**Kick-off memo: full-size juggling humanoid**

Research labs that study balance and fast handling want a robot of human size that can throw and catch while it stands on its own legs. Most of them buy small arms bolted to a bench, and lose the half of the problem that interests them. We will build a full-size electric humanoid with five-fingered hands, 50 a year, for labs that will run, open and repair it themselves.

What it must do:
- Stand 1,700 mm tall in its working stance, give or take 50 mm, so that rigs and motion data made for people fit.
- Weigh no more than 60 kg, so that two people can handle it on the gantry.
- Juggle balls of 68 mm and 60 g, thrown at least 400 mm above the palm.
- Carry 1.5 kg in each hand with the arm held out level.
- Stand on one leg, and squat until the knees are at a right angle and rise again.
- Run for 45 minutes on its own 48 V battery.

What it must fit:
- The labs' safety gantries, which end in two M8 eye bolts.
- A floor tether with Ethernet and a charger of 54.6 V and 5 A.

It works indoors, in dry rooms at 15 to 30 °C, on level floors, with people close by. There must be a stop on the robot and one by radio. When power goes, legs, waist, shoulders and elbows must hold where they are.

Parts and labour may cost €90,000 for each robot at this volume, with any tooling written off in the first year. Processes and suppliers are open.

Please come back with a layout, the joint loads behind it, and a plain list of what you can't yet promise.

The designer's answer:

### What throwing and squatting ask of the joints

I size everything at 60 kg, which includes 1.5 kg in each hand.

A 400 mm throw leaves the palm at √(2 × 9.81 × 0.4) = 2.8 m/s. The palm's middle is 297 mm from the elbow, so the elbow alone has to reach 540°/s.

In the squat the shank leans 40° and the knee stands 375 × sin 40° = 241 mm ahead of the ankle. Each knee then carries 30 × 9.81 × 0.241 = 71 N m. On one leg, the other 52 kg hang about 108 mm inboard of the hip: 52 × 9.81 × 0.108 = 55 N m in hip roll.

For an arm held level I allow 3.3 kg for the upper arm and 2.1 kg for forearm and hand. With the payload 577 mm out, the shoulder sees about 22 N m and the elbow about 8.

### Round drives where the body turns, screws where it folds

The body has 29 axes. Waist, hip roll and yaw, the three shoulder axes and the forearm's roll get rotary drives with strain wave gears. Planetary gears cost less, but 6 arc minutes of backlash is 1 mm at the palm, and it is crossed at every throw. Their sun also fills the centre, where I want the cables.

The same drive at the knee loses. Its strongest version gives 67 N m, short of the 71, and puts a 92 mm drum on the knee's axis. I use a roller screw in the thigh instead. A 1.6 N m motor on a 2.5 mm lead pushes 1.6 × 0.84 × 2π / 0.0025 = 3.4 kN. On a 47 mm crank that is 153 N m at a right angle, 81 fully folded and only 56 straight, where a standing leg needs little. A twin in front of it works hip pitch, with at least 56 N m; the squat asks 17.

The elbow has a smaller screw. At 7,900 rpm and 2 mm lead it moves 263 mm/s, which on a 25 mm crank is 600°/s. Its weakest torque is 9.0 N m, fully folded.

At the ankle, one drive for pitch and one for roll would give only 34 N m in pitch. Two in parallel on a cross give 2 × 802 N × 0.042 m = 67 N m level and about 50 at ±40°. Weight 80 mm ahead of one ankle asks 47. Opposite strokes roll the foot.

### One rotary drive in three sizes

The thirteen rotary drives share one build: turned aluminium housings, a crossed roller output bearing, a frameless motor, a brake, two encoders and a driver under an end cap. One roller ring takes thrust and tilt together; at hip roll, with the weight over the pitch axis, the tilt is 589 N × 0.124 m = 73 N m.

The bodies are 92, 80 and 55 mm across and rated 47, 24 and 3.7 N m. The plain hip size fails the 55 N m of one-legged standing, so hip roll gets a motor stack of 15 mm instead of 10 and reaches 67, under the gear's mean limit of 75. Hip and shoulder drives share rotor bearings, brake, encoders and driver board, which serves the cost aim. The 0.8 N m brake holds 80 N m through the hip's 100:1 gear.

### Muscles in the forearm, not in the fingers

A 16 mm servo is 56 mm long, and the longest finger bone is 45, so motors in the fingers don't fit. Eleven servos sit in the forearm and pull cords through sheaths; two more tilt the wrist through links. Thirteen places on a 73 mm circle leave 17.5 mm from centre to centre, just enough.

A servo's 120 N on a mean arm of 8.6 mm gives 1.0 N m. I count on half, for friction. A payload shared by four fingers 60 mm out asks 0.22. Springs open the fingers, since cords only pull.

The servos are shut in, so their aluminium holder has water channels and a wet felt that shows through the shell. I estimate 10 W of evaporation, or 0.25 mL a minute; the 14 mL tank lasts 56 minutes. Whether 33 cm² of felt can do that, and the servos' heat, must still be worked out.

### Frames and skins with little tooling

The main frames of legs, pelvis and arms are milled from 7075, those of the torso from 6061. Castings would need patterns for over a dozen shapes, and heavier walls. Milling asks for open pockets, with inside corners mostly of 6.5 or 8.5 mm radius. The shank's thinnest beam is 25 mm deep with 4 mm flanges; at the knee's peak its bending stress is 206 N m / 2,470 mm³ = 83 MPa, against a yield near 500 and a fatigue strength near 160.

There are 27 different nylon covers. Moulds at, say, €8,000 each would add 27 × 8,000 / 50 = €4,300 to each robot, so the covers are printed in PA12 powder. That also allows deep screw posts with no draft. Most walls are 2 mm. Only the soft neck sleeve, in silicone, needs a mould.

### Power, cables and stopping

The chest holds a 48 V, 22 Ah pack. I budget a steady 20 A for the drives and 2 A for the electronics, so it lasts 60 minutes. A smaller pack would save weight but eat the margin for hard juggling.

One cable for each limb carries power and CAN from driver to driver, through the hollow drives and in loops at hip, knee and elbow. A leg's cable is 6 mm thick in a 14 mm bore. A harness outside would snag on the arms.

The stop button, a radio pendant or a silent controller drops two contactors in series, and the brakes close without power. Eye bolts screw into two M8 sockets on the shoulder girdle, which the neck sleeve leaves open.

### Building it up and getting back in

Drives are built on the bench. Hip roll drives go on the pelvis, then brackets, yaw drives, forks, thighs and shanks. The right leg comes first, because every leg axle enters from the left. Waist, torso, battery and panel follow, then neck, shells and arms, and the head last.

Covers come off with screws. The upper encoder ring is held by a set screw, so a driver board can be lifted out of its drive. At the waist, upper-arm yaw and forearm roll the drive hangs by its end cap, so there the torso, arm or forearm must come off first. That keeps the stack short; whether it suits the labs' own repairs is still to be asked.

### Check against the brief

- **Height:** met; 1,704 mm in the stance and 1,720 upright.
- **Mass:** estimated at 52 to 55 kg; to be weighed.
- **Throw:** elbow speed is enough on paper at 48 V, 600 against 540°/s. Below 43 V it isn't, so the share of shoulder and wrist has to be worked out. Throwing and catching are to be tested.
- **Payload:** to be tested. In the palm it isn't shown yet: shoulder 22 of 24 N m, elbow 8 of 9, wrist about 1.0 of 1.3 at its weakest. The margins are thin and rest on estimated limb weights, so the arm's parts must be weighed first. At the fingertips, 187 mm out, the load is 2.8 N m. The wrist can't hold that at the ends of its travel, and the shoulder has nothing to spare. Both need stronger drives. The elbow then carries 10 N m; it gives 12.8 with the arm straight, and falls to 9 only when fully folded.
- **One leg and squat:** to be tested. By calculation the drives are strong enough, with 55 of 67 N m at hip roll and 71 of 153 at the bent knee.
- **Running time:** 60 minutes at 22 A; to be tested, with the forearm's cooling.
- **Gantry and tether:** both fit, with M8 sockets, and an inlet for Ethernet and charger; the sockets' strength in a fall is still to be proved.
- **Stops:** both provided; to be tested. Braked legs can't balance, so a stop in mid-step can tip the robot onto someone near it, and the need to work with people close by is missed. Whenever its drives are on, it must hang slack from the gantry by both eye bolts, and people must stand clear of how far it can still tip; before release, that distance and the slack that a squat needs have to be worked out, and the sockets proved for the jerk of a fall.
- **Holding without power:** to be tested. By calculation the brakes hold legs, waist, shoulders and elbows: 80 N m against 55 at hip roll, 64 against 22 at the shoulder, and on each screw as much as its motor, with friction's help. Neck, wrists and fingers have no brakes. Keeping hold of a load beside people is missed: at a stop the hand can open and drop 1.5 kg from shoulder height. So before release the wrist's servos and those that bend the fingers or swing the thumb must get brakes that close without power, and that can be freed by hand if they clamp someone's fingers. Their length, weight and heat have to be worked out, since shoulder, elbow and the forearm's cooling have little to spare. The model below doesn't have these brakes or their hand release yet.
- **Cost:** not costed; parts and labour have to be priced against the €90,000. Printed covers, frames without tooling and shared drive parts serve it.
- **Rooms:** dry air and level floors suit the vented shell and flat soles. How hot the drives get at 30 °C needs a sum, then a trial.

Two other weak spots remain. No stock servo has the wrist's stroke and speed in a 16 × 64 mm body, so a maker must build it. And the hand meets the forearm at the corners of the wrist's field, so the controller has to keep it out of them.

design.py (build123d, millimetres) builds the pieces and their assembly, and ends with product, the parts list, where each made piece names the folder of its shop programs. Its other words: bodies: what moves as one, the first standing still; joins: how the copies of a body hold; joints: a tree, each at 0 in the pose drawn; loops: pins that close a linkage; couples: gears, screws, belts and cables; springs: their two ends; cables: drawn only; order: each copy with the way it comes from, and how far; show: about six seconds of the product at work; yearly: how many are made in a year; spec: the ratings, loads, sizes and flows of such a product; drives: what moves each axis; tools: tool points with their payload; balances: it walks, flies, swims or balances. Part 1 of 6:

FILE: design.py
"""Full-size electric humanoid with tendon hands, juggling. It faces -y; its left side is +x."""
import math
from collections import defaultdict
from contextlib import contextmanager, nullcontext
from dataclasses import dataclass, replace
from functools import cache

from build123d import *


X, Y, Z = Vector(1, 0, 0), Vector(0, 1, 0), Vector(0, 0, 1)
SIDES = {"left": 1, "right": -1}
ON_BASE = (Align.CENTER, Align.CENTER, Align.MIN)

# Fits and fasteners
PRESS = 0.02  # interference on a diameter
SEAT = 0.01  # that of a thin ball bearing's ring
BOND = 0.05  # glue gap on a diameter
SLIP = 0.04  # play of a pilot or a running pin, off the shaft
FLOAT = 0.02  # play of the seat in which a ball bearing's outer ring slides, or is bonded
NIP = 0.03  # by which a chosen shim makes a bearing's ring stand proud of its pocket
LEAD_IN = 0.5
WALL = 2  # covers
SEAM = 0.8
PITCH = {2: 0.4, 2.5: 0.45, 3: 0.5, 4: 0.7, 5: 0.8, 6: 1, 8: 1.25, 10: 1.5}
CLEAR = {2: 2.4, 2.5: 2.9, 3: 3.4, 4: 4.5, 5: 5.5}
HEAD = {2: 3.8, 2.5: 4.5, 3: 5.5, 4: 7, 5: 8.5}
COUNTERBORE = {2: 4.4, 2.5: 5.1, 3: 6.1, 4: 7.6, 5: 9.2}
KEY = {2: 1.5, 2.5: 2, 3: 2.5, 4: 3, 5: 4}
DOWEL, DOWEL_LENGTH, FRAME_DOWEL, DOWEL_PLAY = 3, 8, (4, 10), 0.05
LEG_TRUNK, ARM_TRUNK, LEAD = 6, 4.5, 2.4  # FEP cores in a braid: both poles of 2.5, 1 and 0.14 mm2, and a CAN pair
FUSES, FUSE_LENGTH, FUSE_CRIMP = {"Spur fuse": (15, ARM_TRUNK, 8), "Tap fuse": (5, 3, 6), "Sensor fuse": (1, LEAD, 5)}, 14, 6  # amps, lead, outside
MOTOR_LEAD = 4.6  # three phases of 1 mm2, and four thin cores for brake and thermistor
POST, WELL, POST_FLOOR = 10, 6.4, 2.5  # screw posts of the covers


@dataclass(eq=False)
class Rotary:
    """A rotary drive. z runs from the output face back to the end cap."""
    name: str
    body: float
    plate: float  # the bracket that it is screwed to
    pilot: float
    case_circle: float
    case_count: int
    screw: float  # case and tie screws
    hub: float
    spigot: float
    hub_circle: float
    hub_count: int
    hub_screw: float
    roller: tuple  # crossed roller bearing: bore, outside, width
    gear: int  # frame size of the strain wave set
    ratio: int
    spline: tuple  # circular spline: outside, width
    cup: float  # depth of the flexspline below it
    boss: tuple  # the flexspline's boss: bore, bolt circle, outside, screw
    tie_circle: float
    tie_count: int
    tie_length: float
    motor: tuple  # outside, stack, stator bore, rotor bore, end winding
    ball: tuple  # rotor bearing: bore, outside, width
    tube: float
    board: float
    ring: float  # the encoders' magnet rings
    lead: tuple  # the motor's lead, and the hole for its grommet
    inner: str  # the family of its bearings, brake and encoders
    rated: float
    peak: float
    speed: float
    like: "Rotary" = None  # a shorter drive whose gear end, bell and cap it shares

    def __post_init__(self):
        self.mesh = self.gear * 2.54
        self.can = self.tie_circle + 9
        self.board_circle, self.seat_bore = self.board - 6, self.board - 11
        self.socket_at = self.ring / 2 + 3.75
        self.lead_at = (self.board - self.lead[1]) / 2 - 1
        self.collar, self.disc = self.ball[0] + 2, 2 * self.ball[0]  # the rotor shaft under the brake, and the brake's disc
        self.cup_count, self.cup_screw = {25: (10, 14), 20: (10, 12), 14: (8, 12)}[self.gear]  # the flexspline's screws, and their length
        self.z_mount = 1 + self.plate
        self.z_case = self.z_mount + 2
        self.z_roller = self.z_case + 1
        self.z_disc = self.z_roller + self.roller[2]
        self.z_hub = self.z_disc - CLAMP_SPIGOT
        self.z_cup = self.z_disc + 2
        self.z_spline = self.z_cup + self.cup
        self.z_wall = self.z_spline + self.spline[1]
        self.z_ball = self.z_wall + 1.5
        self.z_stack = self.z_wall + 3.5 + self.motor[4]
        self.z_brake = self.z_stack + self.motor[1] + self.motor[4] + 1
        self.z_bell = self.z_brake + BRAKE_BODY
        self.z_board = self.z_bell + 5
        self.z_ring = self.z_board + BOARD + READER
        self.z_tie = self.z_cup + 3 + self.tie_length
        self.length = self.z_bell + 13.5


@dataclass(eq=False)
class Linear:
    """An inverted roller screw actuator. z runs from its anchor toward the rod's eye. Its inside is"""
    name: str
    inner: str  # the family of its motor, bearings, brake and driver
    barrel: float
    motor: tuple  # outside, stack, stator bore, rotor bore, end winding
    ball: tuple  # angular contact bearing in the nose: bore, outside, width
    tail_ball: tuple
    screw: tuple  # of the tail cap: size, grip, length
    rod: float
    lead: float
    z_tail: float
    z_floor: float
    nut: float  # length
    nose: float  # length
    eye: tuple  # rod end: bore, outside, width, centre to shoulder, thread, its length
    rod_length: float
    torque: float  # of the motor, rated
    peak: float  # the force to which the driver limits it

    def __post_init__(self):
        self.force = 1000 * self.torque * SCREW_EFFICIENCY * math.tau / self.lead
        self.thread = self.motor[0] + 2
        self.chamber = self.tail_ball[1] - self.screw[0]
        self.driver = self.chamber - 1
        self.disc = self.tail_ball[1] - 2  # of the brake
        self.shoulder = self.eye[4] + 3  # of the rod end
        self.tail_circle = (self.barrel + self.tail_ball[1]) / 2
        self.z_nut = self.z_floor + 8
        self.z_joint = self.z_floor - 1.5
        self.z_brake = self.z_nut + self.tail_ball[2] + 1
        self.z_stack = self.z_brake + BRAKE_BODY + BRAKE_DISC + 1 + self.motor[4]
        self.z_nose = self.z_stack + self.motor[1] + self.motor[4] + 1
        self.z_neck = self.z_nose + 12
        self.z_front = self.z_nut + self.nut
        self.length = self.z_front + self.nose


BRAKE_BODY, BRAKE_DISC, BOARD, TRUNK_GAP, NOTCH, PORT = 7, 2, 1.6, 5.5, 7, (22, 6.5)
LINING, BRAKE_GAP, DISC_FLAT, FLAT_RUN = 1, 0.1, 0.7, 0.5  # a brake's disc, its gap on each side; the depth of the flats that drive it, and how far they run past the brake
WAVE_ROOM, WAVE_SQUEEZE, WAVES = 1, 0.4, 4  # the wave spring behind each rotor: its fitted height, how much higher it is when free
CLAMP_SPIGOT, ROD_FLAT, LEAD_HOLE, WAY_HOLE, SHIM = 2.5, 1, 5, 17, 0.5
BOARD_RIM, BOARD_LAND, BOARD_AIR = 0.75, 4, 1  # the joint driver board rests on a rim and on a land at each screw, of these widths; the air under the rest of it
READER, TRACK, RING_HUB = 1.3, 1.4, 2.8  # an encoder's chip with its air gap; the thickness of a ring and of its hub
PLUG, BOARD_PLUG = 7, 20  # how far the cable of an angled plug lies from a drive, and from the power board
SCREW_EFFICIENCY = 0.84
LEAD_ANGLE, BUS_ANGLE = 135, 31  # round a driver board, from its power sockets
HIP = Rotary("Hip", body=92, plate=8, pilot=68, case_circle=86, case_count=12, screw=3, hub=56, spigot=24, hub_circle=42, hub_count=6, hub_screw=5,
             roller=(50, 80, 13), gear=25, ratio=100, spline=(85, 7), cup=10, boss=(20, 30, 40, 4), tie_circle=76, tie_count=12, tie_length=55,
             motor=(70, 10, 51, 40, 4.5), ball=(20, 27, 4), tube=16, board=57, ring=34.5, lead=(MOTOR_LEAD, 6), inner="Joint", rated=47, peak=110, speed=330)
SHOULDER = Rotary("Shoulder", body=80, plate=6, pilot=58, case_circle=72, case_count=6, screw=3, hub=46, spigot=22, hub_circle=33, hub_count=6, hub_screw=4,
                  roller=(40, 65, 10), gear=20, ratio=80, spline=(72, 6), cup=8, boss=(19, 26, 33, 3), tie_circle=66, tie_count=6, tie_length=50,
                  motor=(60, 10, 43, 33, 4.5), ball=(20, 27, 4), tube=16, board=57, ring=34.5, lead=(MOTOR_LEAD, 6), inner="Joint", rated=24, peak=51, speed=480)
FOREARM = Rotary("Forearm", body=55, plate=4, pilot=40, case_circle=48, case_count=4, screw=2.5, hub=29, spigot=11, hub_circle=19, hub_count=4, hub_screw=3,
                 roller=(25, 41, 8), gear=14, ratio=50, spline=(50, 4.5), cup=7, boss=(11, 17, 23, 2.5), tie_circle=44, tie_count=4, tie_length=45,
                 motor=(38, 8, 25, 17, 3.5), ball=(12, 18, 4), tube=8, board=37, ring=21, lead=(LEAD, 3.2), inner="Forearm", rated=3.7, peak=12, speed=720)
HIP_ROLL = replace(HIP, name="Hip roll", like=HIP, motor=(70, 15, 51, 40, 4.5), tie_length=60, rated=67)  # it holds the robot on one leg
LEG = Linear("Leg", "Leg", barrel=56, motor=(50, 60, 35, 28, 4), ball=(25, 47, 12), tail_ball=(20, 42, 12), screw=(4, 7, 16), rod=14, lead=2.5,
             z_tail=17, z_floor=35, nut=124, nose=20, eye=(10, 24, 15, 17, 10, 12), rod_length=206, torque=1.6, peak=6800)
CALF = Linear("Calf", "Small", barrel=44, motor=(38, 24, 26, 20, 3), ball=(17, 30, 7), tail_ball=(17, 30, 7), screw=(3, 5, 12), rod=10, lead=2.5,
              z_tail=14, z_floor=27, nut=86, nose=14, eye=(8, 22, 9, 14, 6, 9), rod_length=176, torque=0.38, peak=2100)
ELBOW = Linear("Elbow", "Small", barrel=44, motor=(38, 24, 26, 20, 3), ball=(17, 30, 7), tail_ball=(17, 30, 7), screw=(3, 13.5, 20), rod=10, lead=2,
               z_tail=-6, z_floor=9, nut=61, nose=9, eye=(6, 15, 9, 11, 6, 9), rod_length=72, torque=0.38, peak=2100)

STANCE, HIP_BEND, KNEE_BEND = 2.1, 7, 22
ARM_POSE = {"left": dict(pitch=0, roll=6.5, yaw=5, elbow=27, twist=-5, wrist_yaw=8, wrist_pitch=9),
            "right": dict(pitch=17, roll=7, yaw=0, elbow=82, twist=-3, wrist_yaw=4, wrist_pitch=14)}
OPEN, CUPPED = 14, 38
# spread, then the three joints of each digit
HAND_POSE = {"left": dict(thumb=(44, 16, OPEN, OPEN), index=(20, 31, CUPPED, CUPPED), middle=(0, 30, CUPPED, CUPPED), ring=(3, CUPPED, CUPPED, CUPPED), little=(3, CUPPED, CUPPED, CUPPED)),
             "right": dict(thumb=(50, 38, OPEN, OPEN), index=(10, 22, OPEN, OPEN), middle=(0, 20, OPEN, OPEN), ring=(4, OPEN, OPEN, OPEN), little=(4, OPEN, OPEN, OPEN))}
BALL, THROW, BALL_AT = 68, 450, {"left": (12.9, -51, -94.8), "right": (0, -47.4, -56)}

# Trunk
HIP_X, HIP_Y, ROLL_Z, ROLL_REACH = 93, -15, 105, 59
YAW_FACE, FORK_OFFSET = 48, 46  # the yaw drive's output face, above and behind the pitch axis
WAIST_Z, SHOULDER_X, SHOULDER_Z = 150, 195, 522
NECK_Y, NECK_Z, NOD_Z = 8, 690, -35  # the head's origin, and its pitch axis from there
GRIP = {HIP: 8, SHOULDER: 5, FOREARM: 5}  # of the screws in each drive's hub
PELVIS_Y, PELVIS_DEPTH = HIP_Y + ROLL_REACH + 1, 26
PELVIS_BOLTS = [(17, 108), (17, 128)]
BASE_Z, BASE = WAIST_Z + HIP.length, 8
SIDE_X, SIDE, SIDE_FRONT, SIDE_BACK = 87, 8, -50, 40
GIRDLE, GIRDLE_WALL, DECK_END = 52, 6, 10  # half its height; the deck is thicker where the robot is lifted
SIDE_BOLTS = (-18, 18)
PACK = (2 * SIDE_X - 2, 88, 204)
PACK_AT = (0, -8, 362)
RAIL_X, RAIL_BOLTS, BASE_FLOOR = 66, (-26, 22), 3
PANEL, PANEL_BOLTS = 3, [(SIDE_X + SIDE / 2, z) for z in (266, 454)]
ARMHOLE_X = 145
SERVO, SERVO_LENGTH, SERVO_FLANGE, SERVO_CIRCLE, HORN, HORN_CIRCLE = 44, 38, 58, 51, 3, 18
SHELF_Z = 54

# Legs
THIGH, SHANK, ANKLE_Z = 390, 375, 70
HIP_CRANK, KNEE_CRANK = (44, 134), (47, -73)  # radius, and angle from +y
HIP_RANGE, KNEE_RANGE, ELBOW_RANGE = (-25, 110), (0, 130), (0, 130)
ANCHOR_Y, ANCHOR_Z = 36, 70  # of the thigh's two actuators, from the joint at their tails
CHEEK, THIGH_WALL, THIGH_EDGE, CLEVIS, LUG = 38, 7, 27, 7.6, 16
AXLE, AXLE_PILOT, AXLE_THREAD, AXLE_END, NEEDLE = 15, 12, 10, 7.7, (15, 21, 12)
CUP_SEAT, RACEWAY = 0.03, 0.01  # under size: an R6 bore for a drawn cup, and an h6 shaft in it
WASHER, END_PLAY, THRUST = 1.5, 0.3, {"Thrust washer": (AXLE + 0.2, 30), "Ankle washer": (10.2, 18), "Ankle pitch washer": (14, 18)}
WASHER_SEAT = WASHER - 1 + END_PLAY / 2  # each link stands 1 clear of both walls of its fork
AXLE_NECKS, NECK_ROUND = (13.8, 10.8, 8.4), 0.5  # reliefs under the head, at the shoulder and behind the thread
AXLE_HEAD = (21, 18, 0.3, 4)  # diameter, across flats, its gap to the wall, height
CALF_TOP, CALF_HEEL, BALL_SLEEVE = (24, 30, -112), (21, 42, 0), 18
CALF_PIN_SEAT = CALF.eye[0] + 0.02  # a stock oversize reamer
CROSS_X, CROSS_Y, ANKLE_NEEDLE, ANKLE_PIN = 18, 23, (10, 14, 10), (13.5, 59, 10.3, 3)  # the pin: its seat, length, cross hole and slot
ROLL_SEAT = 2  # the roll screw's shoulder stands this deep in the ankle block's rear ear
HEEL, TOE, SOLE, FOOT_PLATE, SENSOR = 68, -182, 4, 8, (70, 16)
SENSOR_BOLTS, SENSOR_DOWEL = [(17.5, 21), (17.5, -21)], 22
SHOE_BOLTS = [(24, -112), (30, -56)]

# Arms
PITCH_REACH, ROLL_FACE, YOKE_Z, YOKE = 59, 38, -49, 7
UPPER_ARM, ELBOW_OFFSET, TRUNNION_Z, TRUNNION_FLAT, ELBOW_WALL = 280, 24, -158, 21.5, (22.6, 31.6)
ELBOW_CRANK, ELBOW_PIN, ELBOW_LUG = (25, 54), (8, 24), 11  # radius, and angle from +y; diameter and length; half the crank's width
TWIST_FACE, FOREARM_LENGTH = -27, 250
COOLER_Z, COOLER = TWIST_FACE - FOREARM.length, (92, 33)
DRIVE_CIRCLE, DRIVE_COUNT, DRIVE, DRIVE_NOSE = 73, 13, (16, 56), 6
STEM, STEM_FOOT = (6, 9), 4  # half sizes
GUIDE_Z, GUIDE, SHEATH_STOP, WICK = -198, 13, 6, (42, 3)  # the wick: half width, thickness
WRIST_BALL, WRIST_LUG, STUD, LINK = (14, 20, -6), (18, 26), 4.5, 95
LINK_BALLS, LINK_ROD, BALL_PIN, BALL_GAP = (6, 10), 3, 4, 21.5  # at the drive and at the palm; the pin carries both of the palm's
WRIST_DRIVE, WRIST_ROD = 64, (5, 70)  # the drive's length; its rod's diameter, and its length above the stud
CROSSHEAD, CROSSHEAD_WALL, GUIDE_PIN, GUIDE_PINS = 11, 1.5, (4, 72), [(25.5, 12.5), (25.5, 19.5)]  # each wrist rod ends in a crosshead on two pins
GUIDE_PLAY, STUD_REACH = 0.03, WRIST_ROD[0] / 2 + CROSSHEAD_WALL + STUD

# Hands
KNUCKLE, PHALANGES, TONGUE, FINGER_PIN, KNUCKLE_PIN, FINGER_PLAY, PULLEY = 15, (45, 28, 24), 4, 3, 3, 0.25, 9
BUSHES = {"Finger bush": (FINGER_PIN, PULLEY, 2 * TONGUE), "Knuckle bush": (KNUCKLE_PIN, 5, 10), "Wrist bush": (5, 7, 8)}  # bore, outside, length
FINGER_RADII = (7.8, 7.4, 7, 6.4)  # at each joint and at the tip
ROOTS = dict(index=(31.5, 0, -73), middle=(10.5, 0, -75), ring=(-10.5, 0, -73), little=(-31.5, 0, -66), thumb=(36, -9, -30))
TENDON, RETURN_CORD, SHEATH, FERRULE, FERRULE_LENGTH, CORD_WAY, KNOT = 0.8, 0.6, 2.4, 4, 6, 1.6, 3
TENDON_ARM, SPREAD_ARM, FLEXOR_ARM = (PULLEY + TENDON) / 2, 6.4, 8.6  # the flexor lifts off its pulley, so its arm is a mean: it travels 13.5 in 90 degrees
FAIRLEAD, RETURN_KNOT, SPREAD_KNOT = (3.2, 7.2, -1.5), (9, -2.5), (-2, -5.6)  # the last two: y and z of a cord's stopper knot
# The cords
GROOVES = ([(-2.1, 2.1)], [(-0.6, 1.3), (2.7, TONGUE)], [(-TONGUE, -2.7), (-1.3, 2.6)])  # across each joint's tongue, down to its bush
CORD_LANES = ((1.3, 3.35), (0.7, -3.35))  # x of each crossed cord on the back of one joint and on the front of the next
ANCHOR_PINS = {"Phalanx anchor pin": (2, 12, (-2.8, -11)), "Knuckle anchor pin": (2, 2 * TONGUE, (2.6, -6.8))}  # for the cords' spliced eyes: diameter, length, y and z
ADJUSTER, ADJUSTER_SLANT, ADJUSTER_AT = (4, 4), 40, 9  # a hollow screw: thread and length; its angle to the phalanx, and its distance from the bush along the cord
RETURN_SPRING = dict(wire=0.5, outer=5, active_coils=25, free_length=44.5, fitted_length=22)  # 5.4 N or more with the digit open, 8.1 N at most closed
SPRING_SEAT, SPRING_ROOM, SPRING_CAP, SPRING_WINDOW = (-4, 2, -9.6), 26.8, 0.8, Vector(polar(1, 150))
TIP_WIRE, TIP_COIL, TIP_TURNS, TIP_PITCH, TIP_LEG, TIP_PRELOAD, TIP_X = 0.6, 5.3, 5, 0.61, 12, 120, -0.9  # the torsion spring: 16 N mm straight, 28 bent
TIP_BENDS = {OPEN: "Tip spring open", CUPPED: "Tip spring cupped"}
PALM_ROOM = [(17, -8), (17, -19), (31, -20, 4), (31, -42), (36, -46), (36, -56), (-24, -56), (-24, -50), (-36, -50), (-35, -40), (-17, -19), (-17, -8)]  # the sheaths fan out here
PALM_FACE, PALM_PAD = -11, (-30, 24, -68, -26)
# what each finger drive moves, by its place round the left forearm: digit and joint (0 spreads, 1 to 3 bend)
TENDONS = {3: [("thumb", 1)], 2: [("index", 1)], 1: [("index", 2), ("index", 3)], 0: [("middle", 1)], 12: [("middle", 2), ("middle", 3)],
           11: [("ring", 1), ("ring", 2), ("ring", 3)], 10: [("little", 1), ("little", 2), ("little", 3)],
           4: [("thumb", 2), ("thumb", 3)], 6: [("thumb", 0)], 7: [("index", 0)], 9: [("little", 0), ("ring", 0)]}
SHEATHS = [(k, digit, (0, -1, 1)[n]) for k, pulled in TENDONS.items() for digit, n in pulled if n == pulled[0][1]]  # drive, digit, fairlead
DIGIT_JOINTS = ("spread", "base", "middle joint", "tip joint")

# Skins, as rows along z: z, half width, front, back, fullness (2 is an ellipse; two numbers: front, back), and y of the widest line
TORSO_SKIN = ((146, 22, -18, 18, 2), (150, 42, -35, 33, 2), (159, 64, -53, 50, 2.1), (176, 90, -74, 69, 2.3), (199, 109, -88, 82, 2.6), (228, 118, -95, 89, 2.8),
              (260, 120, -97, 92, 3), (315, 121, -99, 94, 3), (372, 126, -103, 98, 3), (430, 137, -107, 102, 3), (462, 147, -107, 103, 2.9), (495, 160, -104, 102, 2.7),
              (525, 166, -97, 99, 2.6), (556, 164, -84, 92, 2.5), (582, 149, -68, 81, 2.4), (599, 114, -57, 73, 2.2), (616, 77, -49, 67, 2.1), (634, 60, -45, 62, 2))
NECK_SKIN = ((516, 164, -97, 97, 2.65), (525, 163, -94, 96, 2.6), (555, 161, -81, 89, 2.5), (580, 146, -66, 78, 2.4), (596, 112, -55, 70, 2.2), (613, 75, -47, 64, 2.1),
             (632, 58, -43, 60, 2), (660, 50, -42, 58, 2, 6), (690, 49, -41, 57, 2, 8), (706, 46, -38, 54, 2, 8))
HEAD_SKIN = ((-37, 4, -66, -58, 2, -62), (-35, 17, -76, -43, 2, -60), (-27, 34, -85, -18, 2, -50), (-10, 49, -92, 22, 2.1, -32), (14, 60, -97, 54, 2.15, -17),
             (43, 69, -101, 74, 2.2, -9), (69, 75, -103, 86, 2.2, -6), (95, 78, -103, 91, 2.2, -6), (120, 76, -100, 89, 2.2, -6), (145, 69, -91, 80, 2.15, -6),
             (170, 54, -72, 61, 2.1, -6), (186, 35, -49, 38, 2, -6), (193, 17, -27, 15, 2, -6), (195, 3, -10, -2, 2, -6))
THIGH_SKIN = ((36, 46, -52, 56, 2.8), (12, 56, -59, 63, 2.8), (-20, 60, -65, 69, 2.7), (-80, 62, -71, 74, 2.6), (-170, 62, -74, 76, 2.6), (-228, 61, -73, 74, 2.6),
              (-275, 59, -70, 56, (2.6, 3)), (-320, 56, -62, 36, (2.8, 3.4)), (-355, 55, -57, 32, (2.8, 3.4)), (-390, 57, -54, 33, (2.7, 3.4)),
              (-418, 57, -45, 36, (2.5, 3.4), 4), (-452, 57, -30, 44, (2.4, 3.4), 12))
SHANK_SKIN = ((-15, 56, -53, 20, (2.5, 3.4)), (-60, 57, -50, 25, (2.4, 3.4)), (-100, 59, -46, 43, (2.3, 3.6), 5), (-145, 59, -42, 59, (2.1, 4), 12),
              (-200, 57, -37, 62, (1.9, 4), 18), (-235, 54, -34, 60, (1.9, 4), 19), (-262, 42, -31, 58, (2, 4), 14), (-285, 35, -28, 56, (2.4, 4.4), 8),
              (-315, 34, -26, 55, (3, 4.6), 4), (-346, 33, -24, 55, (3.4, 4.6), 2))
SHOE_SKIN = ((-HEEL - 1, 8, -9, 9, 2.4), (-HEEL + 5, 24, -30, 30, 2.8), (-44, 36, -44, 44, 3.2), (0, 39, -48, 48, 3.2), (45, 41, -48, 48, 2.8), (85, 45, -39, 39, 2.6),
             (125, 48, -29, 29, 2.6), (158, 42, -23, 23, 2.6), (-TOE - 6, 27, -18, 18, 2.6), (-TOE + 1, 8, -9, 9, 2.4))  # along the foot
CAP_SKIN = ((47, 4, -10, 10, 2.6), (43, 19, -34, 36, 2.8), (32, 35, -52, 53, 3), (15, 45, -60, 60, (3, 3.2)), (-5, 47, -61, 61, (3, 3.2)), (-40, 45, -52, 58, 2.6),
            (-75, 44, -46, 50, 2.2), (-118, 44, -45, 45, 2.1))
SLEEVE_SKIN = ((-119, 44, -44, 44, 2.2), (-170, 44, -44, 44, 2.3), (-230, 45, -45, 45, 2.3))
FOREARM_SKIN = ((-48, 45, -44, 45, 2), (-68, 48, -48, 48, 2), (-105, 50, -50, 50, 2), (-135, 49, -49, 49, 2), (-165, 45, -44, 45, 2.1), (-200, 39, -35, 38, 2.3),
                (-234, 32, -25, 30, 2.6))
PALM_SKIN = ((-5, 28, -9, 11, 3), (-14, 33, -13, 16, 3), (-32, 40, -17, 18, 3), (-55, 43, -15, 16, 3.4), (-72, 44, -12, 12, 4), (-83, 43, -10, 10, 4))
NOSE_SKIN = ((84, 12, -20, 20, 3), (88, 18, -28, 28, 3.5), (116, 29, -34, 34, 4), (144, 36, -37, 37, 4))
DRUM, DRUM_SHOULDER, DRUM_CROWN, DRUM_TOP, CUP = 100, 9, 90.4, 47, 97
BELLY_SEAM = [(56, 220, 170), (102, 232, 38), (135, 298), (135, 100)]
BELLY_FLANK = [(-67.5, 200), (-67.5, 237), (-50, 258.5, 40), (-24, 269, 60), (23, 269, 60), (47.5, 258.5, 40), (63.5, 237), (63.5, 200)]  # the same seam, from the side
NECKLINE = [(42, 531, 125), (94, 557, 60), (122, 620), (122, 760)]
SHIN_EDGE = [(70, 0), (70, -94), (57, -96), (34, -220, 200), (26, -285, 200), (22, -340, 10)]
SHIN_FLANK = [(10, -95), (-13, -95), (-19, -116, 80), (-21.5, -155), (10, -155)]  # the same seam, from the side
SHIN_ARCH = (-28.5, 64)  # top and radius of the land on the shin cover's upper edge
KNEE_SEAM, KNEE_RADIUS = -308, 58
VISOR_Z, VISOR_SLOPE = 70, 13
VISOR_EDGE = [(-150, 110), (-28, 110), (-28, 42, 30), (8, 8), (8, -70), (-150, -70)]  # behind it the silver cheeks come down from the dome


# ---------------------------------------------------------------- sketches and features
def polar(radius, degrees):
    return radius * math.cos(math.radians(degrees)), radius * math.sin(math.radians(degrees))


def bolt_circle(d, count, z=0, start=0):
    return [(*polar(d / 2, start + 360 * k / count), z) for k in range(count)]


def both(points):
    """The points and their mirror images across x = 0."""
    return [(side * p[0], *p[1:]) for p in points for side in (1, -1)]


def symmetric(half):
    """A whole outline from its half at +x."""
    return [*half, *[(-p[0], *p[1:]) for p in reversed(half) if p[0]]]


def spot(frame, point):
    return (frame * Pos(*point)).position


def heading(frame, way):
    return spot(frame, way) - frame.position


def facing(point, way, across=None):
    """A place at the point, with its z along the way."""
    return Plane(origin=point, x_dir=across, z_dir=way).location


def outline(plane, corners):
    """A polygon; a third number rounds that corner."""
    with BuildSketch(plane) as sketch:
        with BuildLine():
            Polyline(*[c[:2] for c in corners], close=True)
        make_face()
        for u, v, radius in (c for c in corners if len(c) > 2):
            fillet(sketch.vertices().sort_by_distance((u, v, 0))[0], radius)
    face = sketch.sketch.face()
    return face if face.normal_at().dot(plane.z_dir) > 0 else -face


def window(plane, u0, u1, v0, v1, radius):
    return outline(plane, [(u0, v0, radius), (u1, v0, radius), (u1, v1, radius), (u0, v1, radius)])


def lobes(plane, circles):
    """The outline that runs anticlockwise round circles (u, v, radius); a negative radius is a hollow, 0 a corner."""
    ways = [math.atan2(b[1] - a[1], b[0] - a[0]) - math.asin((b[2] - a[2]) / math.dist(a[:2], b[:2])) for a, b in zip(circles, circles[1:] + circles[:1])]
    touch = lambda c, way: (c[0] + c[2] * math.sin(way), c[1] - c[2] * math.cos(way))
    with BuildSketch(plane) as sketch:
        with BuildLine():
            for k, circle in enumerate(circles):
                if circle[2]:
                    TangentArc(touch(circle, ways[k - 1]), touch(circle, ways[k]), tangent=(math.cos(ways[k - 1]), math.sin(ways[k - 1])))
                Line(touch(circle, ways[k]), touch(circles[(k + 1) % len(circles)], ways[k]))
        make_face()
    return sketch.sketch


def half_section(corners):
    """The section of a turned piece from (diameter, z); a third number chamfers that corner."""
    plain, points = [Vector(c[0] / 2, c[1]) for c in corners], []
    for k, corner in enumerate(corners):
        near = (plain[k - 1], plain[(k + 1) % len(plain)])
        points += [plain[k] + (p - plain[k]).normalized() * corner[2] for p in near] if len(corner) > 2 else [plain[k]]
    return outline(Plane.XZ, [(p.X, p.Y) for p in points])


def ring_section(bore, outside, z0, z1):
    return half_section([(bore, z0), (outside, z0), (outside, z1), (bore, z1)])


def posts(points, way, d, height, mode=Mode.ADD):
    with Locations(*[facing(p, way) for p in points]):
        Cylinder(d / 2, height, align=ON_BASE, mode=mode)


def holes(points, way, d, depth):
    posts(points, way, d, depth, Mode.SUBTRACT)


def lead_ins(points, way, d):
    with Locations(*[facing(p, way) for p in points]):
        Cone(d / 2 + LEAD_IN, d / 2 - LEAD_IN, 2 * LEAD_IN, align=ON_BASE, mode=Mode.SUBTRACT)


def screw_holes(seats, way, size, grip, sunk=0):
    """Clearance holes from where the heads bear, with counterbores above them."""
    holes(seats, way, CLEAR[size], grip)
    if sunk:
        holes(seats, -way, COUNTERBORE[size], sunk)


def dowel_seats(points, way):
    holes(points, way, FRAME_DOWEL[0] - PRESS, FRAME_DOWEL[1] / 2 + 1)


def washer_seats(washer, way, half, bore):
    """On two opposite faces: the recess that centres a thrust washer, and the lead-in of the bore under it."""
    for side in (1, -1):
        holes([way * side * half], way * -side, THRUST[washer][1] + 0.2, WASHER_SEAT)
        lead_ins([way * side * (half - WASHER_SEAT)], way * -side, bore)


def block(x0, x1, y0, y1, z0, z1, mode=Mode.ADD):
    with Locations(((x0 + x1) / 2, (y0 + y1) / 2, (z0 + z1) / 2)):
        Box(abs(x1 - x0), abs(y1 - y0), abs(z1 - z0), mode=mode)


def flats(across, z0, z1):
    for side in (1, -1):
        block(side * across / 2, side * across, -across, across, z0, z1, Mode.SUBTRACT)


def hexagon(z, across):
    with BuildSketch(Plane.XY.offset(z)) as sketch:
        RegularPolygon(across / 2, 6, major_radius=False)
    return sketch.sketch


# ---------------------------------------------------------------- standard parts
def make_cap_screw(size, length):
    with BuildPart() as screw:
        revolve(half_section([(0, -length), (size, -length, 0.12 * size), (size, 0), (HEAD[size], 0), (HEAD[size], size, 0.1 * size), (0, size)]), Axis.Z)
        extrude(hexagon(size, KEY[size]), -0.55 * size, mode=Mode.SUBTRACT)
    return screw.part


def make_set_screw(size, length):
    with BuildPart() as screw:
        revolve(half_section([(0, -length), (size, -length, 0.2 * size), (size, 0, 0.1 * size), (0, 0)]), Axis.Z)
        extrude(hexagon(0, 0.45 * size), -0.6 * size, mode=Mode.SUBTRACT)
    return screw.part


def make_pin(d, length):
    with BuildPart() as pin:
        revolve(half_section([(0, 0), (d, 0, 0.1 * d), (d, length, 0.1 * d), (0, length)]), Axis.Z)
    return pin.part


def make_pull_dowel(d, length):
    with BuildPart() as pin:
        add(make_pin(d, length))
        holes([(0, 0, length)], -Z, round(0.6 * d), round(d))
    return pin.part


def make_ring(bore, outside, width):
    with BuildPart() as ring:
        revolve(ring_section(bore, outside, 0, width), Axis.Z)
    return ring.part


def make_grommet(bore, hole, length):
    """As it sits in its hole, with its ribs pressed flat."""
    return make_ring(bore, hole + 0.08, length)


def make_plain_bush(bore, outside, length):
    return make_ring(bore + SLIP, outside + 3 * PRESS, length)


def make_needle_bush(bore, outside, width):
    needle = (outside - bore) / 2 - 0.45
    with BuildPart() as bush:
        revolve(half_section([(bore + 0.1, 0), (outside, 0, 0.3), (outside, width, 0.3), (bore + 0.1, width), (bore + 0.1, width - 1), (outside - 1, width - 1),
                              (outside - 1, 1), (bore + 0.1, 1)]), Axis.Z)
        posts(bolt_circle(bore + 2 * RACEWAY + needle, 20, 1), Z, needle, width - 2)
    return bush.part


def make_shoulder_screw(d, length, thread, reach, play=SLIP):
    with BuildPart() as screw:
        revolve(half_section([(0, -length - reach), (thread, -length - reach, 0.1 * thread), (thread, -length), (d - play, -length), (d - play, 0),
                              (1.5 * d, 0), (1.5 * d, 0.4 * d, 0.05 * d), (0, 0.4 * d)]), Axis.Z)
        extrude(hexagon(0.4 * d, d / 2), -0.35 * d, mode=Mode.SUBTRACT)
    return screw.part


def make_inner_ring(bore, outside, width):
    mid, ridge = (bore + outside) / 2, (outside - bore) / 9
    with BuildPart() as ring:
        revolve(half_section([(bore, 0), (mid - 0.5, 0), (mid - 0.5, width / 2 - ridge), (mid + 2 * ridge, width / 2), (mid - 0.5, width / 2 + ridge),
                              (mid - 0.5, width), (bore, width)]), Axis.Z)
    return ring.part


def make_outer_ring(bore, outside, width):
    mid, ridge = (bore + outside) / 2, (outside - bore) / 9
    with BuildPart() as ring:
        revolve(half_section([(mid + 0.5, 0), (outside, 0), (outside, width), (mid + 0.5, width), (mid + 0.5, width / 2 + ridge),
                              (mid + 0.1 + 2 * ridge, width / 2), (mid + 0.5, width / 2 - ridge)]), Axis.Z)
    return ring.part


def make_wave_spring(bore, outside, width):
    """For the outer ring of that bearing. It is drawn free, so its crests stand in the faces that they press."""
    strip, steps = bore / 80, 6 * WAVES
    middle, rise = (WAVE_ROOM - strip) / 2, (WAVE_ROOM + WAVE_SQUEEZE - strip) / 2
    with BuildPart() as spring:
        with BuildLine() as rims:
            for d in ((bore + outside) / 2 + 0.4, outside - 0.2):
                Spline([(x, y, middle + rise * math.cos(math.tau * k * WAVES / steps)) for k, (x, y, _) in enumerate(bolt_circle(d, steps))], periodic=True)
        add(Solid.extrude(Face.make_surface_from_curves(*rims.edges()), Z * strip))
    return spring.part


def brake_section(bore, outside, disc):
    """A spring-applied brake, from the face of its armature. Its own pressure plate shuts the disc in, and so sets both running gaps."""
    slot, rim = -LINING - 2 * BRAKE_GAP, disc + 0.6
    return half_section([(bore, 0), (rim, 0), (rim, slot), (bore, slot), (bore, -BRAKE_DISC), (rim + 2, -BRAKE_DISC), (rim + 2, 0), (outside, 0), (outside, BRAKE_BODY), (bore, BRAKE_BODY)])


def make_brake_disc(shaft, outside):
    """Its hub floats on two flats of the shaft."""
    with BuildPart() as disc:
        posts([(0, 0, -BRAKE_GAP)], -Z, outside, LINING)
        posts([(0, 0, -BRAKE_GAP)], Z, shaft + 2.4, BRAKE_DISC)
        with BuildSketch():
            Circle(shaft / 2)
            Rectangle(shaft - 2 * DISC_FLAT, outside, mode=Mode.INTERSECT)
        extrude(amount=BRAKE_DISC, both=True, mode=Mode.SUBTRACT)
    return disc.part


def make_tapping_screw():
    with BuildPart() as screw:
        revolve(half_section([(0, -9.5), (0.6, -9.5), (2.9, -7.2), (2.9, 0), (5.5, 0), (5.5, 2.4, 1), (0, 2.4)]), Axis.Z)
        extrude(hexagon(2.4, 2), -1.3, mode=Mode.SUBTRACT)
    return screw.part


def make_flanged_bush():
    with BuildPart() as bush:
        revolve(half_section([(8 + SLIP, -1), (15, -1), (15, 0), (10 + 2 * PRESS, 0), (10 + 2 * PRESS, 8.5, 0.3), (8 + SLIP, 8.5)]), Axis.Z)
    return bush.part


# ---------------------------------------------------------------- skins
def evened(rows, count):
    """Rows at even steps, on curves that pass through the given ones and never overshoot them."""
    flat = [(*r[:4], *(r[4] if isinstance(r[4], tuple) else (r[4], r[4])), r[5] if len(r) > 5 else 0) for r in rows]
    steps = [math.hypot(b[0] - a[0], max(abs(v - u) for u, v in zip(a[1:4], b[1:4]))) for a, b in zip(flat, flat[1:])]
    rates = [[(v - u) / h for u, v in zip(a, b)] for a, b, h in zip(flat, flat[1:], steps)]
    slopes = [rates[0], *([2 * p * q / (p + q) if p * q > 0 else 0 for p, q in zip(a, b)] for a, b in zip(rates, rates[1:])), rates[-1]]
    out = []
    for i in range(count):
        s, k = i * sum(steps) / (count - 1), 0
        while k < len(steps) - 1 and s > steps[k]:
            s, k = s - steps[k], k + 1
        t, h = s / steps[k], steps[k]
        out.append([(1 + 2 * t) * (1 - t) ** 2 * a + t * (1 - t) ** 2 * h * p + t * t * (3 - 2 * t) * b + t * t * (t - 1) * h * q
                    for a, b, p, q in zip(flat[k], flat[k + 1], slopes[k], slopes[k + 1])])
    return out


def girth(z, half, front, back, n_front, n_back, mid):
    points, count = [], 28
    for k in range(count):
        u, v = polar(1, 90 + 360 * k / count)
        n = n_back if v > 0 else n_front
        r = (abs(u) ** n + abs(v) ** n) ** (-1 / n)
        points.append(Vector(half * r * u, mid + (back - mid if v > 0 else mid - front) * r * v, z))
    return Wire([Edge.make_spline(points, periodic=True, parameters=list(range(count + 1)))])


@cache
def skin(rows, wall=0):
    """The smooth solid through the rows, or with a wall the room inside it. Wide ends stay open."""
    rows = evened(sorted(rows), 2 * len(rows))
    sections = []
    for k, (z, half, front, back, *rest) in enumerate(rows):
        a, b = rows[max(k - 1, 0)], rows[min(k + 1, len(rows) - 1)]
        flares = [math.atan2(way * (b[i] - a[i]), b[0] - a[0]) for i, way in ((1, 1), (2, -1), (3, 1))]
        lift = wall * math.sin(sum(flares) / 3)
        if wall and k in (0, len(rows) - 1) and half > 20:
            lift = 0.5 if k else -0.5
        side, ahead, behind = (min(max((wall - lift * math.sin(f)) / math.cos(f), 0), 2 * wall) for f in flares)
        sections.append(girth(z + lift, half - side, front + ahead, back - behind, *rest))
    return Solid.make_loft(sections)


@cache
def well():
    with BuildPart() as bore:
        revolve(half_section([(0, 0), (CLEAR[3], 0), (CLEAR[3], POST_FLOOR), (WELL, POST_FLOOR), (WELL, 90), (0, 90)]), Axis.Z)
    return bore.part


def wells(fixings):
    if fixings:
        add([facing(seat, way) * well() for seat, way in fixings], mode=Mode.SUBTRACT)


def stubs(fixings):
    """Cut from the room of a cover, these leave its posts standing."""
    if fixings:
        with Locations(*[facing(seat, way) for seat, way in fixings]):
            Cylinder(POST / 2, 90, align=ON_BASE, mode=Mode.SUBTRACT)


def room_of(rows, fixings):
    with BuildPart() as room:
        add(skin(rows, WALL))
        stubs(fixings)
    return room.part


def shell(rows, fixings=(), bosses=()):
    """A hollow skin. Each fixing (seat on the frame, way out) is a post with a screw well; a boss is a plain post."""
    with BuildPart() as cover:
        add(skin(rows))
        add(room_of(rows, [*fixings, *bosses]), mode=Mode.SUBTRACT)
        wells(fixings)
    return cover.part


def sideways(x, places):
    return [((side * x, y, z), X * side) for y, z in places for side in (1, -1)]


def tapped(fixings, depth=8):
    for seat, way in fixings:
        holes([seat], -way, 3, depth)


def keep(x0=-500, x1=500, y0=-500, y1=500, z0=-900, z1=900):
    block(x0, x1, y0, y1, z0, z1, Mode.INTERSECT)


def grown(sketch, by):
    return Face(sketch.outer_wire().offset_2d(by)) if by else sketch


# ---------------------------------------------------------------- rotary drives
def case_holes(d, z):
    return bolt_circle(d.case_circle, d.case_count, z, 0 if d is FOREARM else 180 / d.case_count)


def hub_holes(d, z):
    return bolt_circle(d.hub_circle, d.hub_count, z)


def hub_dowel(d, z):
    return bolt_circle(d.hub_circle, 1, z, 180 / d.hub_count)


def cup_holes(d, z):
    return bolt_circle(d.boss[1], d.cup_count, z, 180 / d.cup_count)


def tie_holes(d, z):
    return bolt_circle(d.tie_circle, d.tie_count, z, 45 if d is FOREARM else 0)


def cap_holes(d, z):
    return [p for start in ((0, 90) if d is FOREARM else (-40, -20, 20, 40)) for p in bolt_circle(d.tie_circle, 2, z, start)]


def board_holes(d, z):
    return bolt_circle(d.board_circle, 2, z, 90)


def lead_hole(d, z):
    return bolt_circle(2 * d.lead_at, 1, z, LEAD_ANGLE)


def power_sockets(d, z):
    return bolt_circle(2 * d.socket_at, 2, z)


def bus_sockets(d, z):
    return bolt_circle(2 * d.socket_at + 4, 2, z, BUS_ANGLE)


def hub_seat(d, place, grip, sunk=0):
    """In a link: pilot bore, dowel hole and bolt circle for the hub of the drive at that place."""
    way = heading(place, Z)
    holes([place.position], -way, d.spigot, grip + sunk)
    lead_ins([place.position], -way, d.spigot)
    holes([spot(place, p) for p in hub_dowel(d, 0)], -way, DOWEL + DOWEL_PLAY, grip + sunk)
    screw_holes([spot(place, p) for p in hub_holes(d, -grip)], way, d.hub_screw, grip, sunk)


def case_seat(d, place):
    """In a link: pilot bore and counterbored bolt circle for the case of the drive at that place."""
    way = heading(place, Z)
    holes([spot(place, Z)], way, d.pilot, d.plate)
    lead_ins([spot(place, Z)], way, d.pilot)
    screw_holes([spot(place, p) for p in case_holes(d, 1 + d.screw)], way, d.screw, d.plate - d.screw, d.screw)


def make_gear_housing(d):
    """The shim on the floor of its bearing seat is chosen for each ring, so that the retainer clamps the ring before its flange seats."""
    end, race, floor = d.z_spline + 2, d.roller[1] - SEAT, d.z_disc + SHIM - NIP
    with BuildPart() as housing:
        revolve(half_section([(race, d.z_case, LEAD_IN), (d.body, d.z_case, LEAD_IN), (d.body, end, LEAD_IN), (d.spline[0], end, LEAD_IN),
                              (d.spline[0], d.z_spline), (d.mesh + 2.5, d.z_spline), (d.mesh + 2.5, floor), (race, floor)]), Axis.Z)
        holes(case_holes(d, d.z_case), Z, d.screw, 9)
        holes(tie_holes(d, d.z_spline), -Z, d.screw, d.cup - 0.5)
    return housing.part


def make_housing_shim(d):
    return make_ring(d.roller[1] - 5, d.roller[1] - 0.1, SHIM)


def make_hub_shim(d):
    return make_ring(d.roller[0] + 0.1, d.hub, SHIM)


def make_retainer(d):
    """Clamps the output bearing's outer ring, carries the lip seal and pilots the drive in its bracket."""
    seal, front, spigot = d.hub + 7, d.z_roller - 6, d.roller[1] - SLIP
    with BuildPart() as retainer:
        revolve(half_section([(seal, front, 0.3), (d.pilot - SLIP, front, LEAD_IN), (d.pilot - SLIP, d.z_mount), (d.body, d.z_mount, 0.3), (d.body, d.z_case),
                              (spigot, d.z_case), (spigot, d.z_roller, 0.3), (d.roller[1] - 5, d.z_roller), (d.roller[1] - 5, d.z_roller - 0.5),
                              (d.hub + 2, d.z_roller - 0.5), (d.hub + 2, front + 4), (seal, front + 4)]), Axis.Z)
        screw_holes(case_holes(d, d.z_mount), Z, d.screw, 2)
    return retainer.part


def make_lip_seal(d):
    with BuildPart() as seal:
        revolve(half_section([(d.hub + 2, 0), (d.hub + 7.1, 0), (d.hub + 7.1, 4), (d.hub + 5, 4), (d.hub + 5, 1), (d.hub + 3, 1), (d.hub + 1.5, 3.5), (d.hub, 3)]), Axis.Z)
    return seal.part


def make_output_hub(d):
    """The shim on its shoulder is chosen for each ring, so that the clamp disc nips the ring before it seats on the hub."""
    seat, bore, nose, shoulder = d.roller[0] + PRESS, d.tube + BOND, d.boss[0] - SLIP, d.z_roller - SHIM + NIP
    with BuildPart() as hub:
        revolve(half_section([(bore, -2, 0.3), (d.spigot - SLIP, -2, LEAD_IN), (d.spigot - SLIP, 0), (d.hub, 0, LEAD_IN), (d.hub, shoulder, LEAD_IN), (seat, shoulder),
                              (seat, d.z_hub, LEAD_IN), (nose, d.z_hub), (nose, d.z_cup + 2, 0.3), (bore, d.z_cup + 2, 0.3)]), Axis.Z)
        holes(hub_holes(d, 0), Z, d.hub_screw, 2 * d.hub_screw + 2)
        holes(hub_dowel(d, 0), Z, DOWEL - PRESS, DOWEL_LENGTH / 2 + 1)
        holes(cup_holes(d, d.z_cup + 3), -Z, d.boss[3], d.cup_screw + 2.2)
    return hub.part


def make_clamp_disc(d):
    """Clamps the output bearing's inner ring. Its spigot enters that ring, so that only a short rim is thin."""
    spigot = d.roller[0] - SLIP
    with BuildPart() as disc:
        revolve(half_section([(d.boss[0], d.z_hub, 0.3), (spigot, d.z_hub, 0.3), (spigot, d.z_disc), (d.hub, d.z_disc), (d.hub, d.z_disc + 1.5), (d.boss[2], d.z_disc + 1.5),
                              (d.boss[2], d.z_cup), (d.boss[0], d.z_cup)]), Axis.Z)
        screw_holes(cup_holes(d, d.z_hub), Z, d.boss[3], d.z_cup - d.z_hub)
    return disc.part


def make_cable_tube(d):
    """Turns with the output: it shields the trunk from the rotor and carries the output encoder's ring."""
    with BuildPart() as tube:
        revolve(ring_section(d.tube * 7 / 8, d.tube, 0, d.z_ring + TRACK + RING_HUB), Axis.Z)
    return tube.part


def make_circular_spline(d):
    with BuildPart() as spline:
        revolve(ring_section(d.mesh + 0.1, d.spline[0], d.z_spline, d.z_wall), Axis.Z)
        screw_holes(tie_holes(d, d.z_spline), Z, d.screw, d.spline[1])
    return spline.part


def make_flexspline(d):
    bore, _, boss, screw = d.boss
    with BuildPart() as cup:
        revolve(half_section([(bore, d.z_cup), (d.mesh - 0.2, d.z_cup, 1), (d.mesh - 0.2, d.z_wall), (d.mesh - 1.6, d.z_wall), (d.mesh - 1.6, d.z_cup + 0.6, 0.7),
                              (boss, d.z_cup + 0.6), (boss, d.z_cup + 3), (bore, d.z_cup + 3)]), Axis.Z)
        screw_holes(cup_holes(d, d.z_cup), Z, screw, 3)
    return cup.part


def make_wave_generator(d):
    bore, hub, race = d.ball[0] - PRESS, d.ball[0] + 6, 0.75 * d.mesh
    with BuildPart() as plug:
        revolve(half_section([(bore, d.z_spline), (d.mesh - 1.8, d.z_spline), (d.mesh - 1.8, d.z_wall), (race, d.z_wall), (race, d.z_wall - 2),
                              (hub, d.z_wall - 2), (hub, d.z_wall), (d.ball[0] + 2, d.z_wall), (d.ball[0] + 2, d.z_ball), (bore, d.z_ball)]), Axis.Z)
    return plug.part


def make_motor_housing(d):
    lip, bore, race, boss = d.spline[0] + 3, d.motor[0] + BOND, d.ball[1] + FLOAT, d.z_ball + d.ball[2]
    waist = [(lip, d.z_wall + 2), (d.can, d.z_wall + 2)] if lip > d.can else []
    with BuildPart() as housing:
        revolve(half_section([(race - 2, d.z_wall + 0.5), (d.mesh + 2.5, d.z_wall + 0.5), (d.mesh + 2.5, d.z_wall), (d.spline[0], d.z_wall), (d.spline[0], d.z_wall - 2, LEAD_IN),
                              (lip, d.z_wall - 2), *waist, (d.can, d.z_bell + 1, 0.3), (bore, d.z_bell + 1, 0.3), (bore, d.z_stack), (d.motor[0] - 2, d.z_stack),
                              (d.motor[0] - 2, d.z_wall + 2.5), (d.ball[1] + 3, d.z_wall + 2.5), (d.ball[1] + 3, boss), (race, boss, 0.3), (race, d.z_ball), (race - 2, d.z_ball)]), Axis.Z)
        screw_holes(tie_holes(d, d.z_wall), Z, d.screw, d.z_bell + 1 - d.z_wall)
    return housing.part

def make_stator(outside, stack, bore, rotor_bore, winding):
    with BuildPart() as stator:
        revolve(half_section([(bore, 0), (bore + 2.6, 0), (bore + 2.6, -winding, 1), (outside - 3.6, -winding, 1), (outside - 3.6, 0), (outside, 0), (outside, stack),
                              (outside - 3.6, stack), (outside - 3.6, stack + winding, 1), (bore + 2.6, stack + winding, 1), (bore + 2.6, stack), (bore, stack)]), Axis.Z)
    return stator.part


def make_rotor(outside, stack, bore, rotor_bore, winding):
    return make_ring(rotor_bore, bore - 1.2, stack)


def make_rotor_shaft(d):
    bore, journal, collar, seat = d.tube + 1, d.ball[0] + SEAT, d.collar - BOND, d.motor[3] - BOND
    shoulder, stack_end, end = d.z_ball + d.ball[2], d.z_stack + d.motor[1], d.z_bell + 3.5
    with BuildPart() as shaft:
        revolve(half_section([(bore, d.z_spline), (journal, d.z_spline, 0.3), (journal, shoulder), (collar, shoulder), (collar, d.z_stack - 1), (d.motor[3] + 2, d.z_stack - 1),
                              (d.motor[3] + 2, d.z_stack), (seat, d.z_stack), (seat, stack_end, LEAD_IN), (collar, stack_end), (collar, d.z_bell - d.ball[2], 0.3),
                              (journal, d.z_bell - d.ball[2]), (journal, end, 0.3), (bore, end)]), Axis.Z)
        flats(collar - 2 * DISC_FLAT, d.z_brake - BRAKE_DISC - FLAT_RUN, d.z_bell)
    return shaft.part


def make_brake_body(d):
    with BuildPart() as body:
        revolve(brake_section(d.ball[1] + 3, d.board - 1, d.disc), Axis.Z)
        holes(board_holes(d, BRAKE_BODY), -Z, 2, 6)
        holes(bolt_circle(2 * d.lead_at + 3, 1, 0, LEAD_ANGLE), Z, d.lead[1] + 3, BRAKE_BODY)  # way for the motor's leads
    return body.part


def make_end_bell(d):
    """The rear bearing's outer ring slides in it, against a wave spring. The seat of the joint driver board is relieved, so that no track or via lies on metal."""
    z, race, spigot, nose, lip = d.z_bell, d.ball[1] + FLOAT, d.motor[0], d.ball[1] + 3 - SLIP, sum(d.ball[:2]) / 2
    with BuildPart() as bell:
        revolve(half_section([(race, z - d.ball[2], 0.3), (nose, z - d.ball[2], 0.3), (nose, z), (spigot, z, 0.3), (spigot, z + 1), (d.can, z + 1), (d.can, z + 3),
                              (d.board + 1 - SLIP, z + 3), (d.board + 1 - SLIP, d.z_board, 0.3), (d.seat_bore, d.z_board), (d.seat_bore, z + 2), (lip, z + 2),
                              (lip, z + WAVE_ROOM), (race, z + WAVE_ROOM)]), Axis.Z)
        if d is not FOREARM:
            with BuildSketch(Plane.XY.offset(d.z_board)) as relief:
                Circle(d.board / 2 - BOARD_RIM)
                Rectangle(BOARD_LAND, d.board, mode=Mode.SUBTRACT)
                fillet(relief.vertices(), 3.5)
            extrude(amount=-BOARD_AIR, mode=Mode.SUBTRACT)
        screw_holes(tie_holes(d, z), Z, d.screw, 3)
        screw_holes(board_holes(d, z), Z, 2, 5)
        holes(lead_hole(d, z), Z, d.lead[1], 5)  # motor and brake leads
    return bell.part


def make_driver_board(d):
    with BuildPart() as board:
        with BuildSketch():
            Circle(d.board / 2)
            Circle(d.tube / 2 + 0.5, mode=Mode.SUBTRACT)
        extrude(amount=BOARD)
        holes(board_holes(d, 0), Z, 2.2, BOARD)
        holes(lead_hole(d, 0), Z, d.lead[1], BOARD)  # motor and brake leads
    return board.part


def make_end_cap(d):
    z = d.z_bell + 3
    with BuildPart() as cap:
        revolve(half_section([(d.board + 1, z, 0.3), (d.can, z), (d.can, d.length, 0.3), (d.tube + 1, d.length, LEAD_IN), (d.tube + 1, d.length - 1), (d.board + 1, d.length - 1)]), Axis.Z)
        screw_holes(tie_holes(d, d.z_tie), -Z, d.screw, 9, d.length - d.z_tie)
        holes(cap_holes(d, z), Z, d.screw, 11)
        holes(power_sockets(d, d.length), -Z, 8 if d is FOREARM else 12, 2)  # the trunk's plugs go in from above
        if d is not FOREARM:
            holes(bus_sockets(d, d.length), -Z, 7, 2)
        if d is SHOULDER:
            with BuildSketch(Plane.XY.offset(z + 2)):  # the trunk climbs the rim here
                SlotCenterPoint((0, d.can / 2), (0, d.socket_at + 2), NOTCH)
            extrude(amount=d.length - z, mode=Mode.SUBTRACT)
    return cap.part


def make_motor_ring(d):
    """Pressed on the rotor shaft up to the bearing. Its tracks face the reader on the board's underside."""
    face, hub = d.z_board - READER, d.ball[0] + 2.4
    with BuildPart() as ring:
        revolve(half_section([(d.ball[0] - SEAT, d.z_bell), (hub, d.z_bell), (hub, face - TRACK), (d.ring, face - TRACK), (d.ring, face), (d.ball[0] - SEAT, face)]), Axis.Z)
    return ring.part


def ring_screw(d):
    return 0, d.tube / 2 + 3, d.z_ring + TRACK + RING_HUB / 2


def make_output_ring(d):
    """Its tracks face the reader on the board's top. A set screw holds it on the tube, so that the board can come off."""
    bore, hub, back = d.tube + SLIP, d.tube + 6, d.z_ring + TRACK
    with BuildPart() as ring:
        revolve(half_section([(bore, d.z_ring), (d.ring, d.z_ring), (d.ring, back), (hub, back), (hub, back + RING_HUB), (bore, back + RING_HUB)]), Axis.Z)
        holes([ring_screw(d)], -Y, 2, 4)
    return ring.part


# ---------------------------------------------------------------- linear drives
def driver_holes(a, z):
    return bolt_circle(a.driver - 6, 2, z, 90)


def tail_holes(a, z):
    return [p for start in (-30, 30) for p in bolt_circle(a.tail_circle, 2, z, start)]


def make_barrel(a):
    """Bearing, brake and stator go in from the front, each against a step. Their lead passes beside the bearing to the driver's chamber."""
    bore, brake, seat, z_port = a.motor[0] + BOND, a.motor[0] - 2 + BOND, a.tail_ball[1] - SEAT, a.z_floor + PORT[1]
    with BuildPart() as barrel:
        revolve(half_section([(a.chamber, a.z_joint, 0.3), (a.barrel, a.z_joint, 0.3), (a.barrel, a.z_neck, 0.3), (a.thread, a.z_neck), (a.thread, a.z_nose + 2), (bore, a.z_nose + 2),
                              (bore, a.z_stack), (brake, a.z_stack), (brake, a.z_brake), (seat, a.z_brake, LEAD_IN), (seat, a.z_nut), (a.chamber, a.z_nut)]), Axis.Z)
        holes(tail_holes(a, a.z_joint), Z, a.screw[0], 2 * a.screw[0] + 2)
        holes([(0, -a.tail_circle / 2, a.z_joint)], Z, LEAD_HOLE, a.z_stack - 1 - a.z_joint)
        block(-LEAD_HOLE / 2, LEAD_HOLE / 2, -a.tail_circle / 2, 0, a.z_joint, z_port, Mode.SUBTRACT)
        block(-PORT[0] / 2, PORT[0] / 2, 0, a.barrel, a.z_joint, z_port, Mode.SUBTRACT)  # the driver's sockets
    return barrel.part


def make_nose(a):
    """Screws home in the barrel and carries no wire. The shim behind its bearing is chosen to preload the pair."""
    pilot, root, seat, boss, face = a.motor[0], a.thread - 1.5, a.ball[1], a.rod + 12, a.z_front + SHIM + 4
    with BuildPart() as nose:
        revolve(half_section([(seat, a.z_nose, 0.3), (pilot, a.z_nose, 0.3), (pilot, a.z_nose + 4), (a.thread, a.z_nose + 5), (a.thread, a.z_neck - 2), (root, a.z_neck - 2),
                              (root, a.z_neck), (a.barrel, a.z_neck), (a.barrel, a.z_neck + 3, 1), (seat + 6, a.z_neck + 3), (seat + 6, face, 1), (boss, face), (boss, a.length, LEAD_IN),
                              (a.rod + 4, a.length, LEAD_IN), (a.rod + 4, face - 3), (seat - 4, face - 3), (seat - 4, face - 4), (seat, face - 4)]), Axis.Z)
        for side in (1, -1):
            block(side * (boss / 2 - 1), side * boss, -boss, boss, face, a.length, Mode.SUBTRACT)  # spanner flats
    return nose.part


def make_tail_cap(a):
    """A piloted lid that carries the driver: it goes on straight once the lead is soldered. The elbow's hangs on two pins, the others on a rod end."""
    size, grip, _ = a.screw
    boss, pilot = a.tail_circle - COUNTERBORE[size], a.chamber - SLIP
    back = [(a.barrel, a.z_tail, 0.3)] if a is ELBOW else [(boss, a.z_tail, 5), (boss, a.z_joint - grip), (a.barrel, a.z_joint - grip)]
    with BuildPart() as cap:
        revolve(half_section([(0, a.z_tail), *back, (a.barrel, a.z_joint, 0.3), (pilot, a.z_joint), (pilot, a.z_floor, 0.3), (0, a.z_floor)]), Axis.Z)
        holes(driver_holes(a, a.z_floor), -Z, 2, 5.5)
        screw_holes(tail_holes(a, a.z_joint - grip), Z, size, grip)
        if a is ELBOW:
            for side in (1, -1):
                block(side * TRUNNION_FLAT, side * a.barrel, -20, 20, a.z_tail, a.z_floor, Mode.SUBTRACT)
            holes([(-TRUNNION_FLAT, 0, 0)], X, ELBOW_PIN[0] - PRESS, 2 * TRUNNION_FLAT)
        else:
            holes([(0, 0, a.z_tail)], Z, a.eye[4], a.z_floor - a.z_tail)
    return cap.part


def shim_bore(a):
    return {47: 37, 30: 22}[a.ball[1]]  # DIN 988


def make_screw_brake(a):
    with BuildPart() as body:
        revolve(brake_section(a.motor[3] + 3, a.motor[0] - 2, a.disc), Axis.Z)
        holes([(0, -a.tail_circle / 2, 0)], Z, LEAD_HOLE + 1, BRAKE_BODY)  # way for the motor's leads
    return body.part
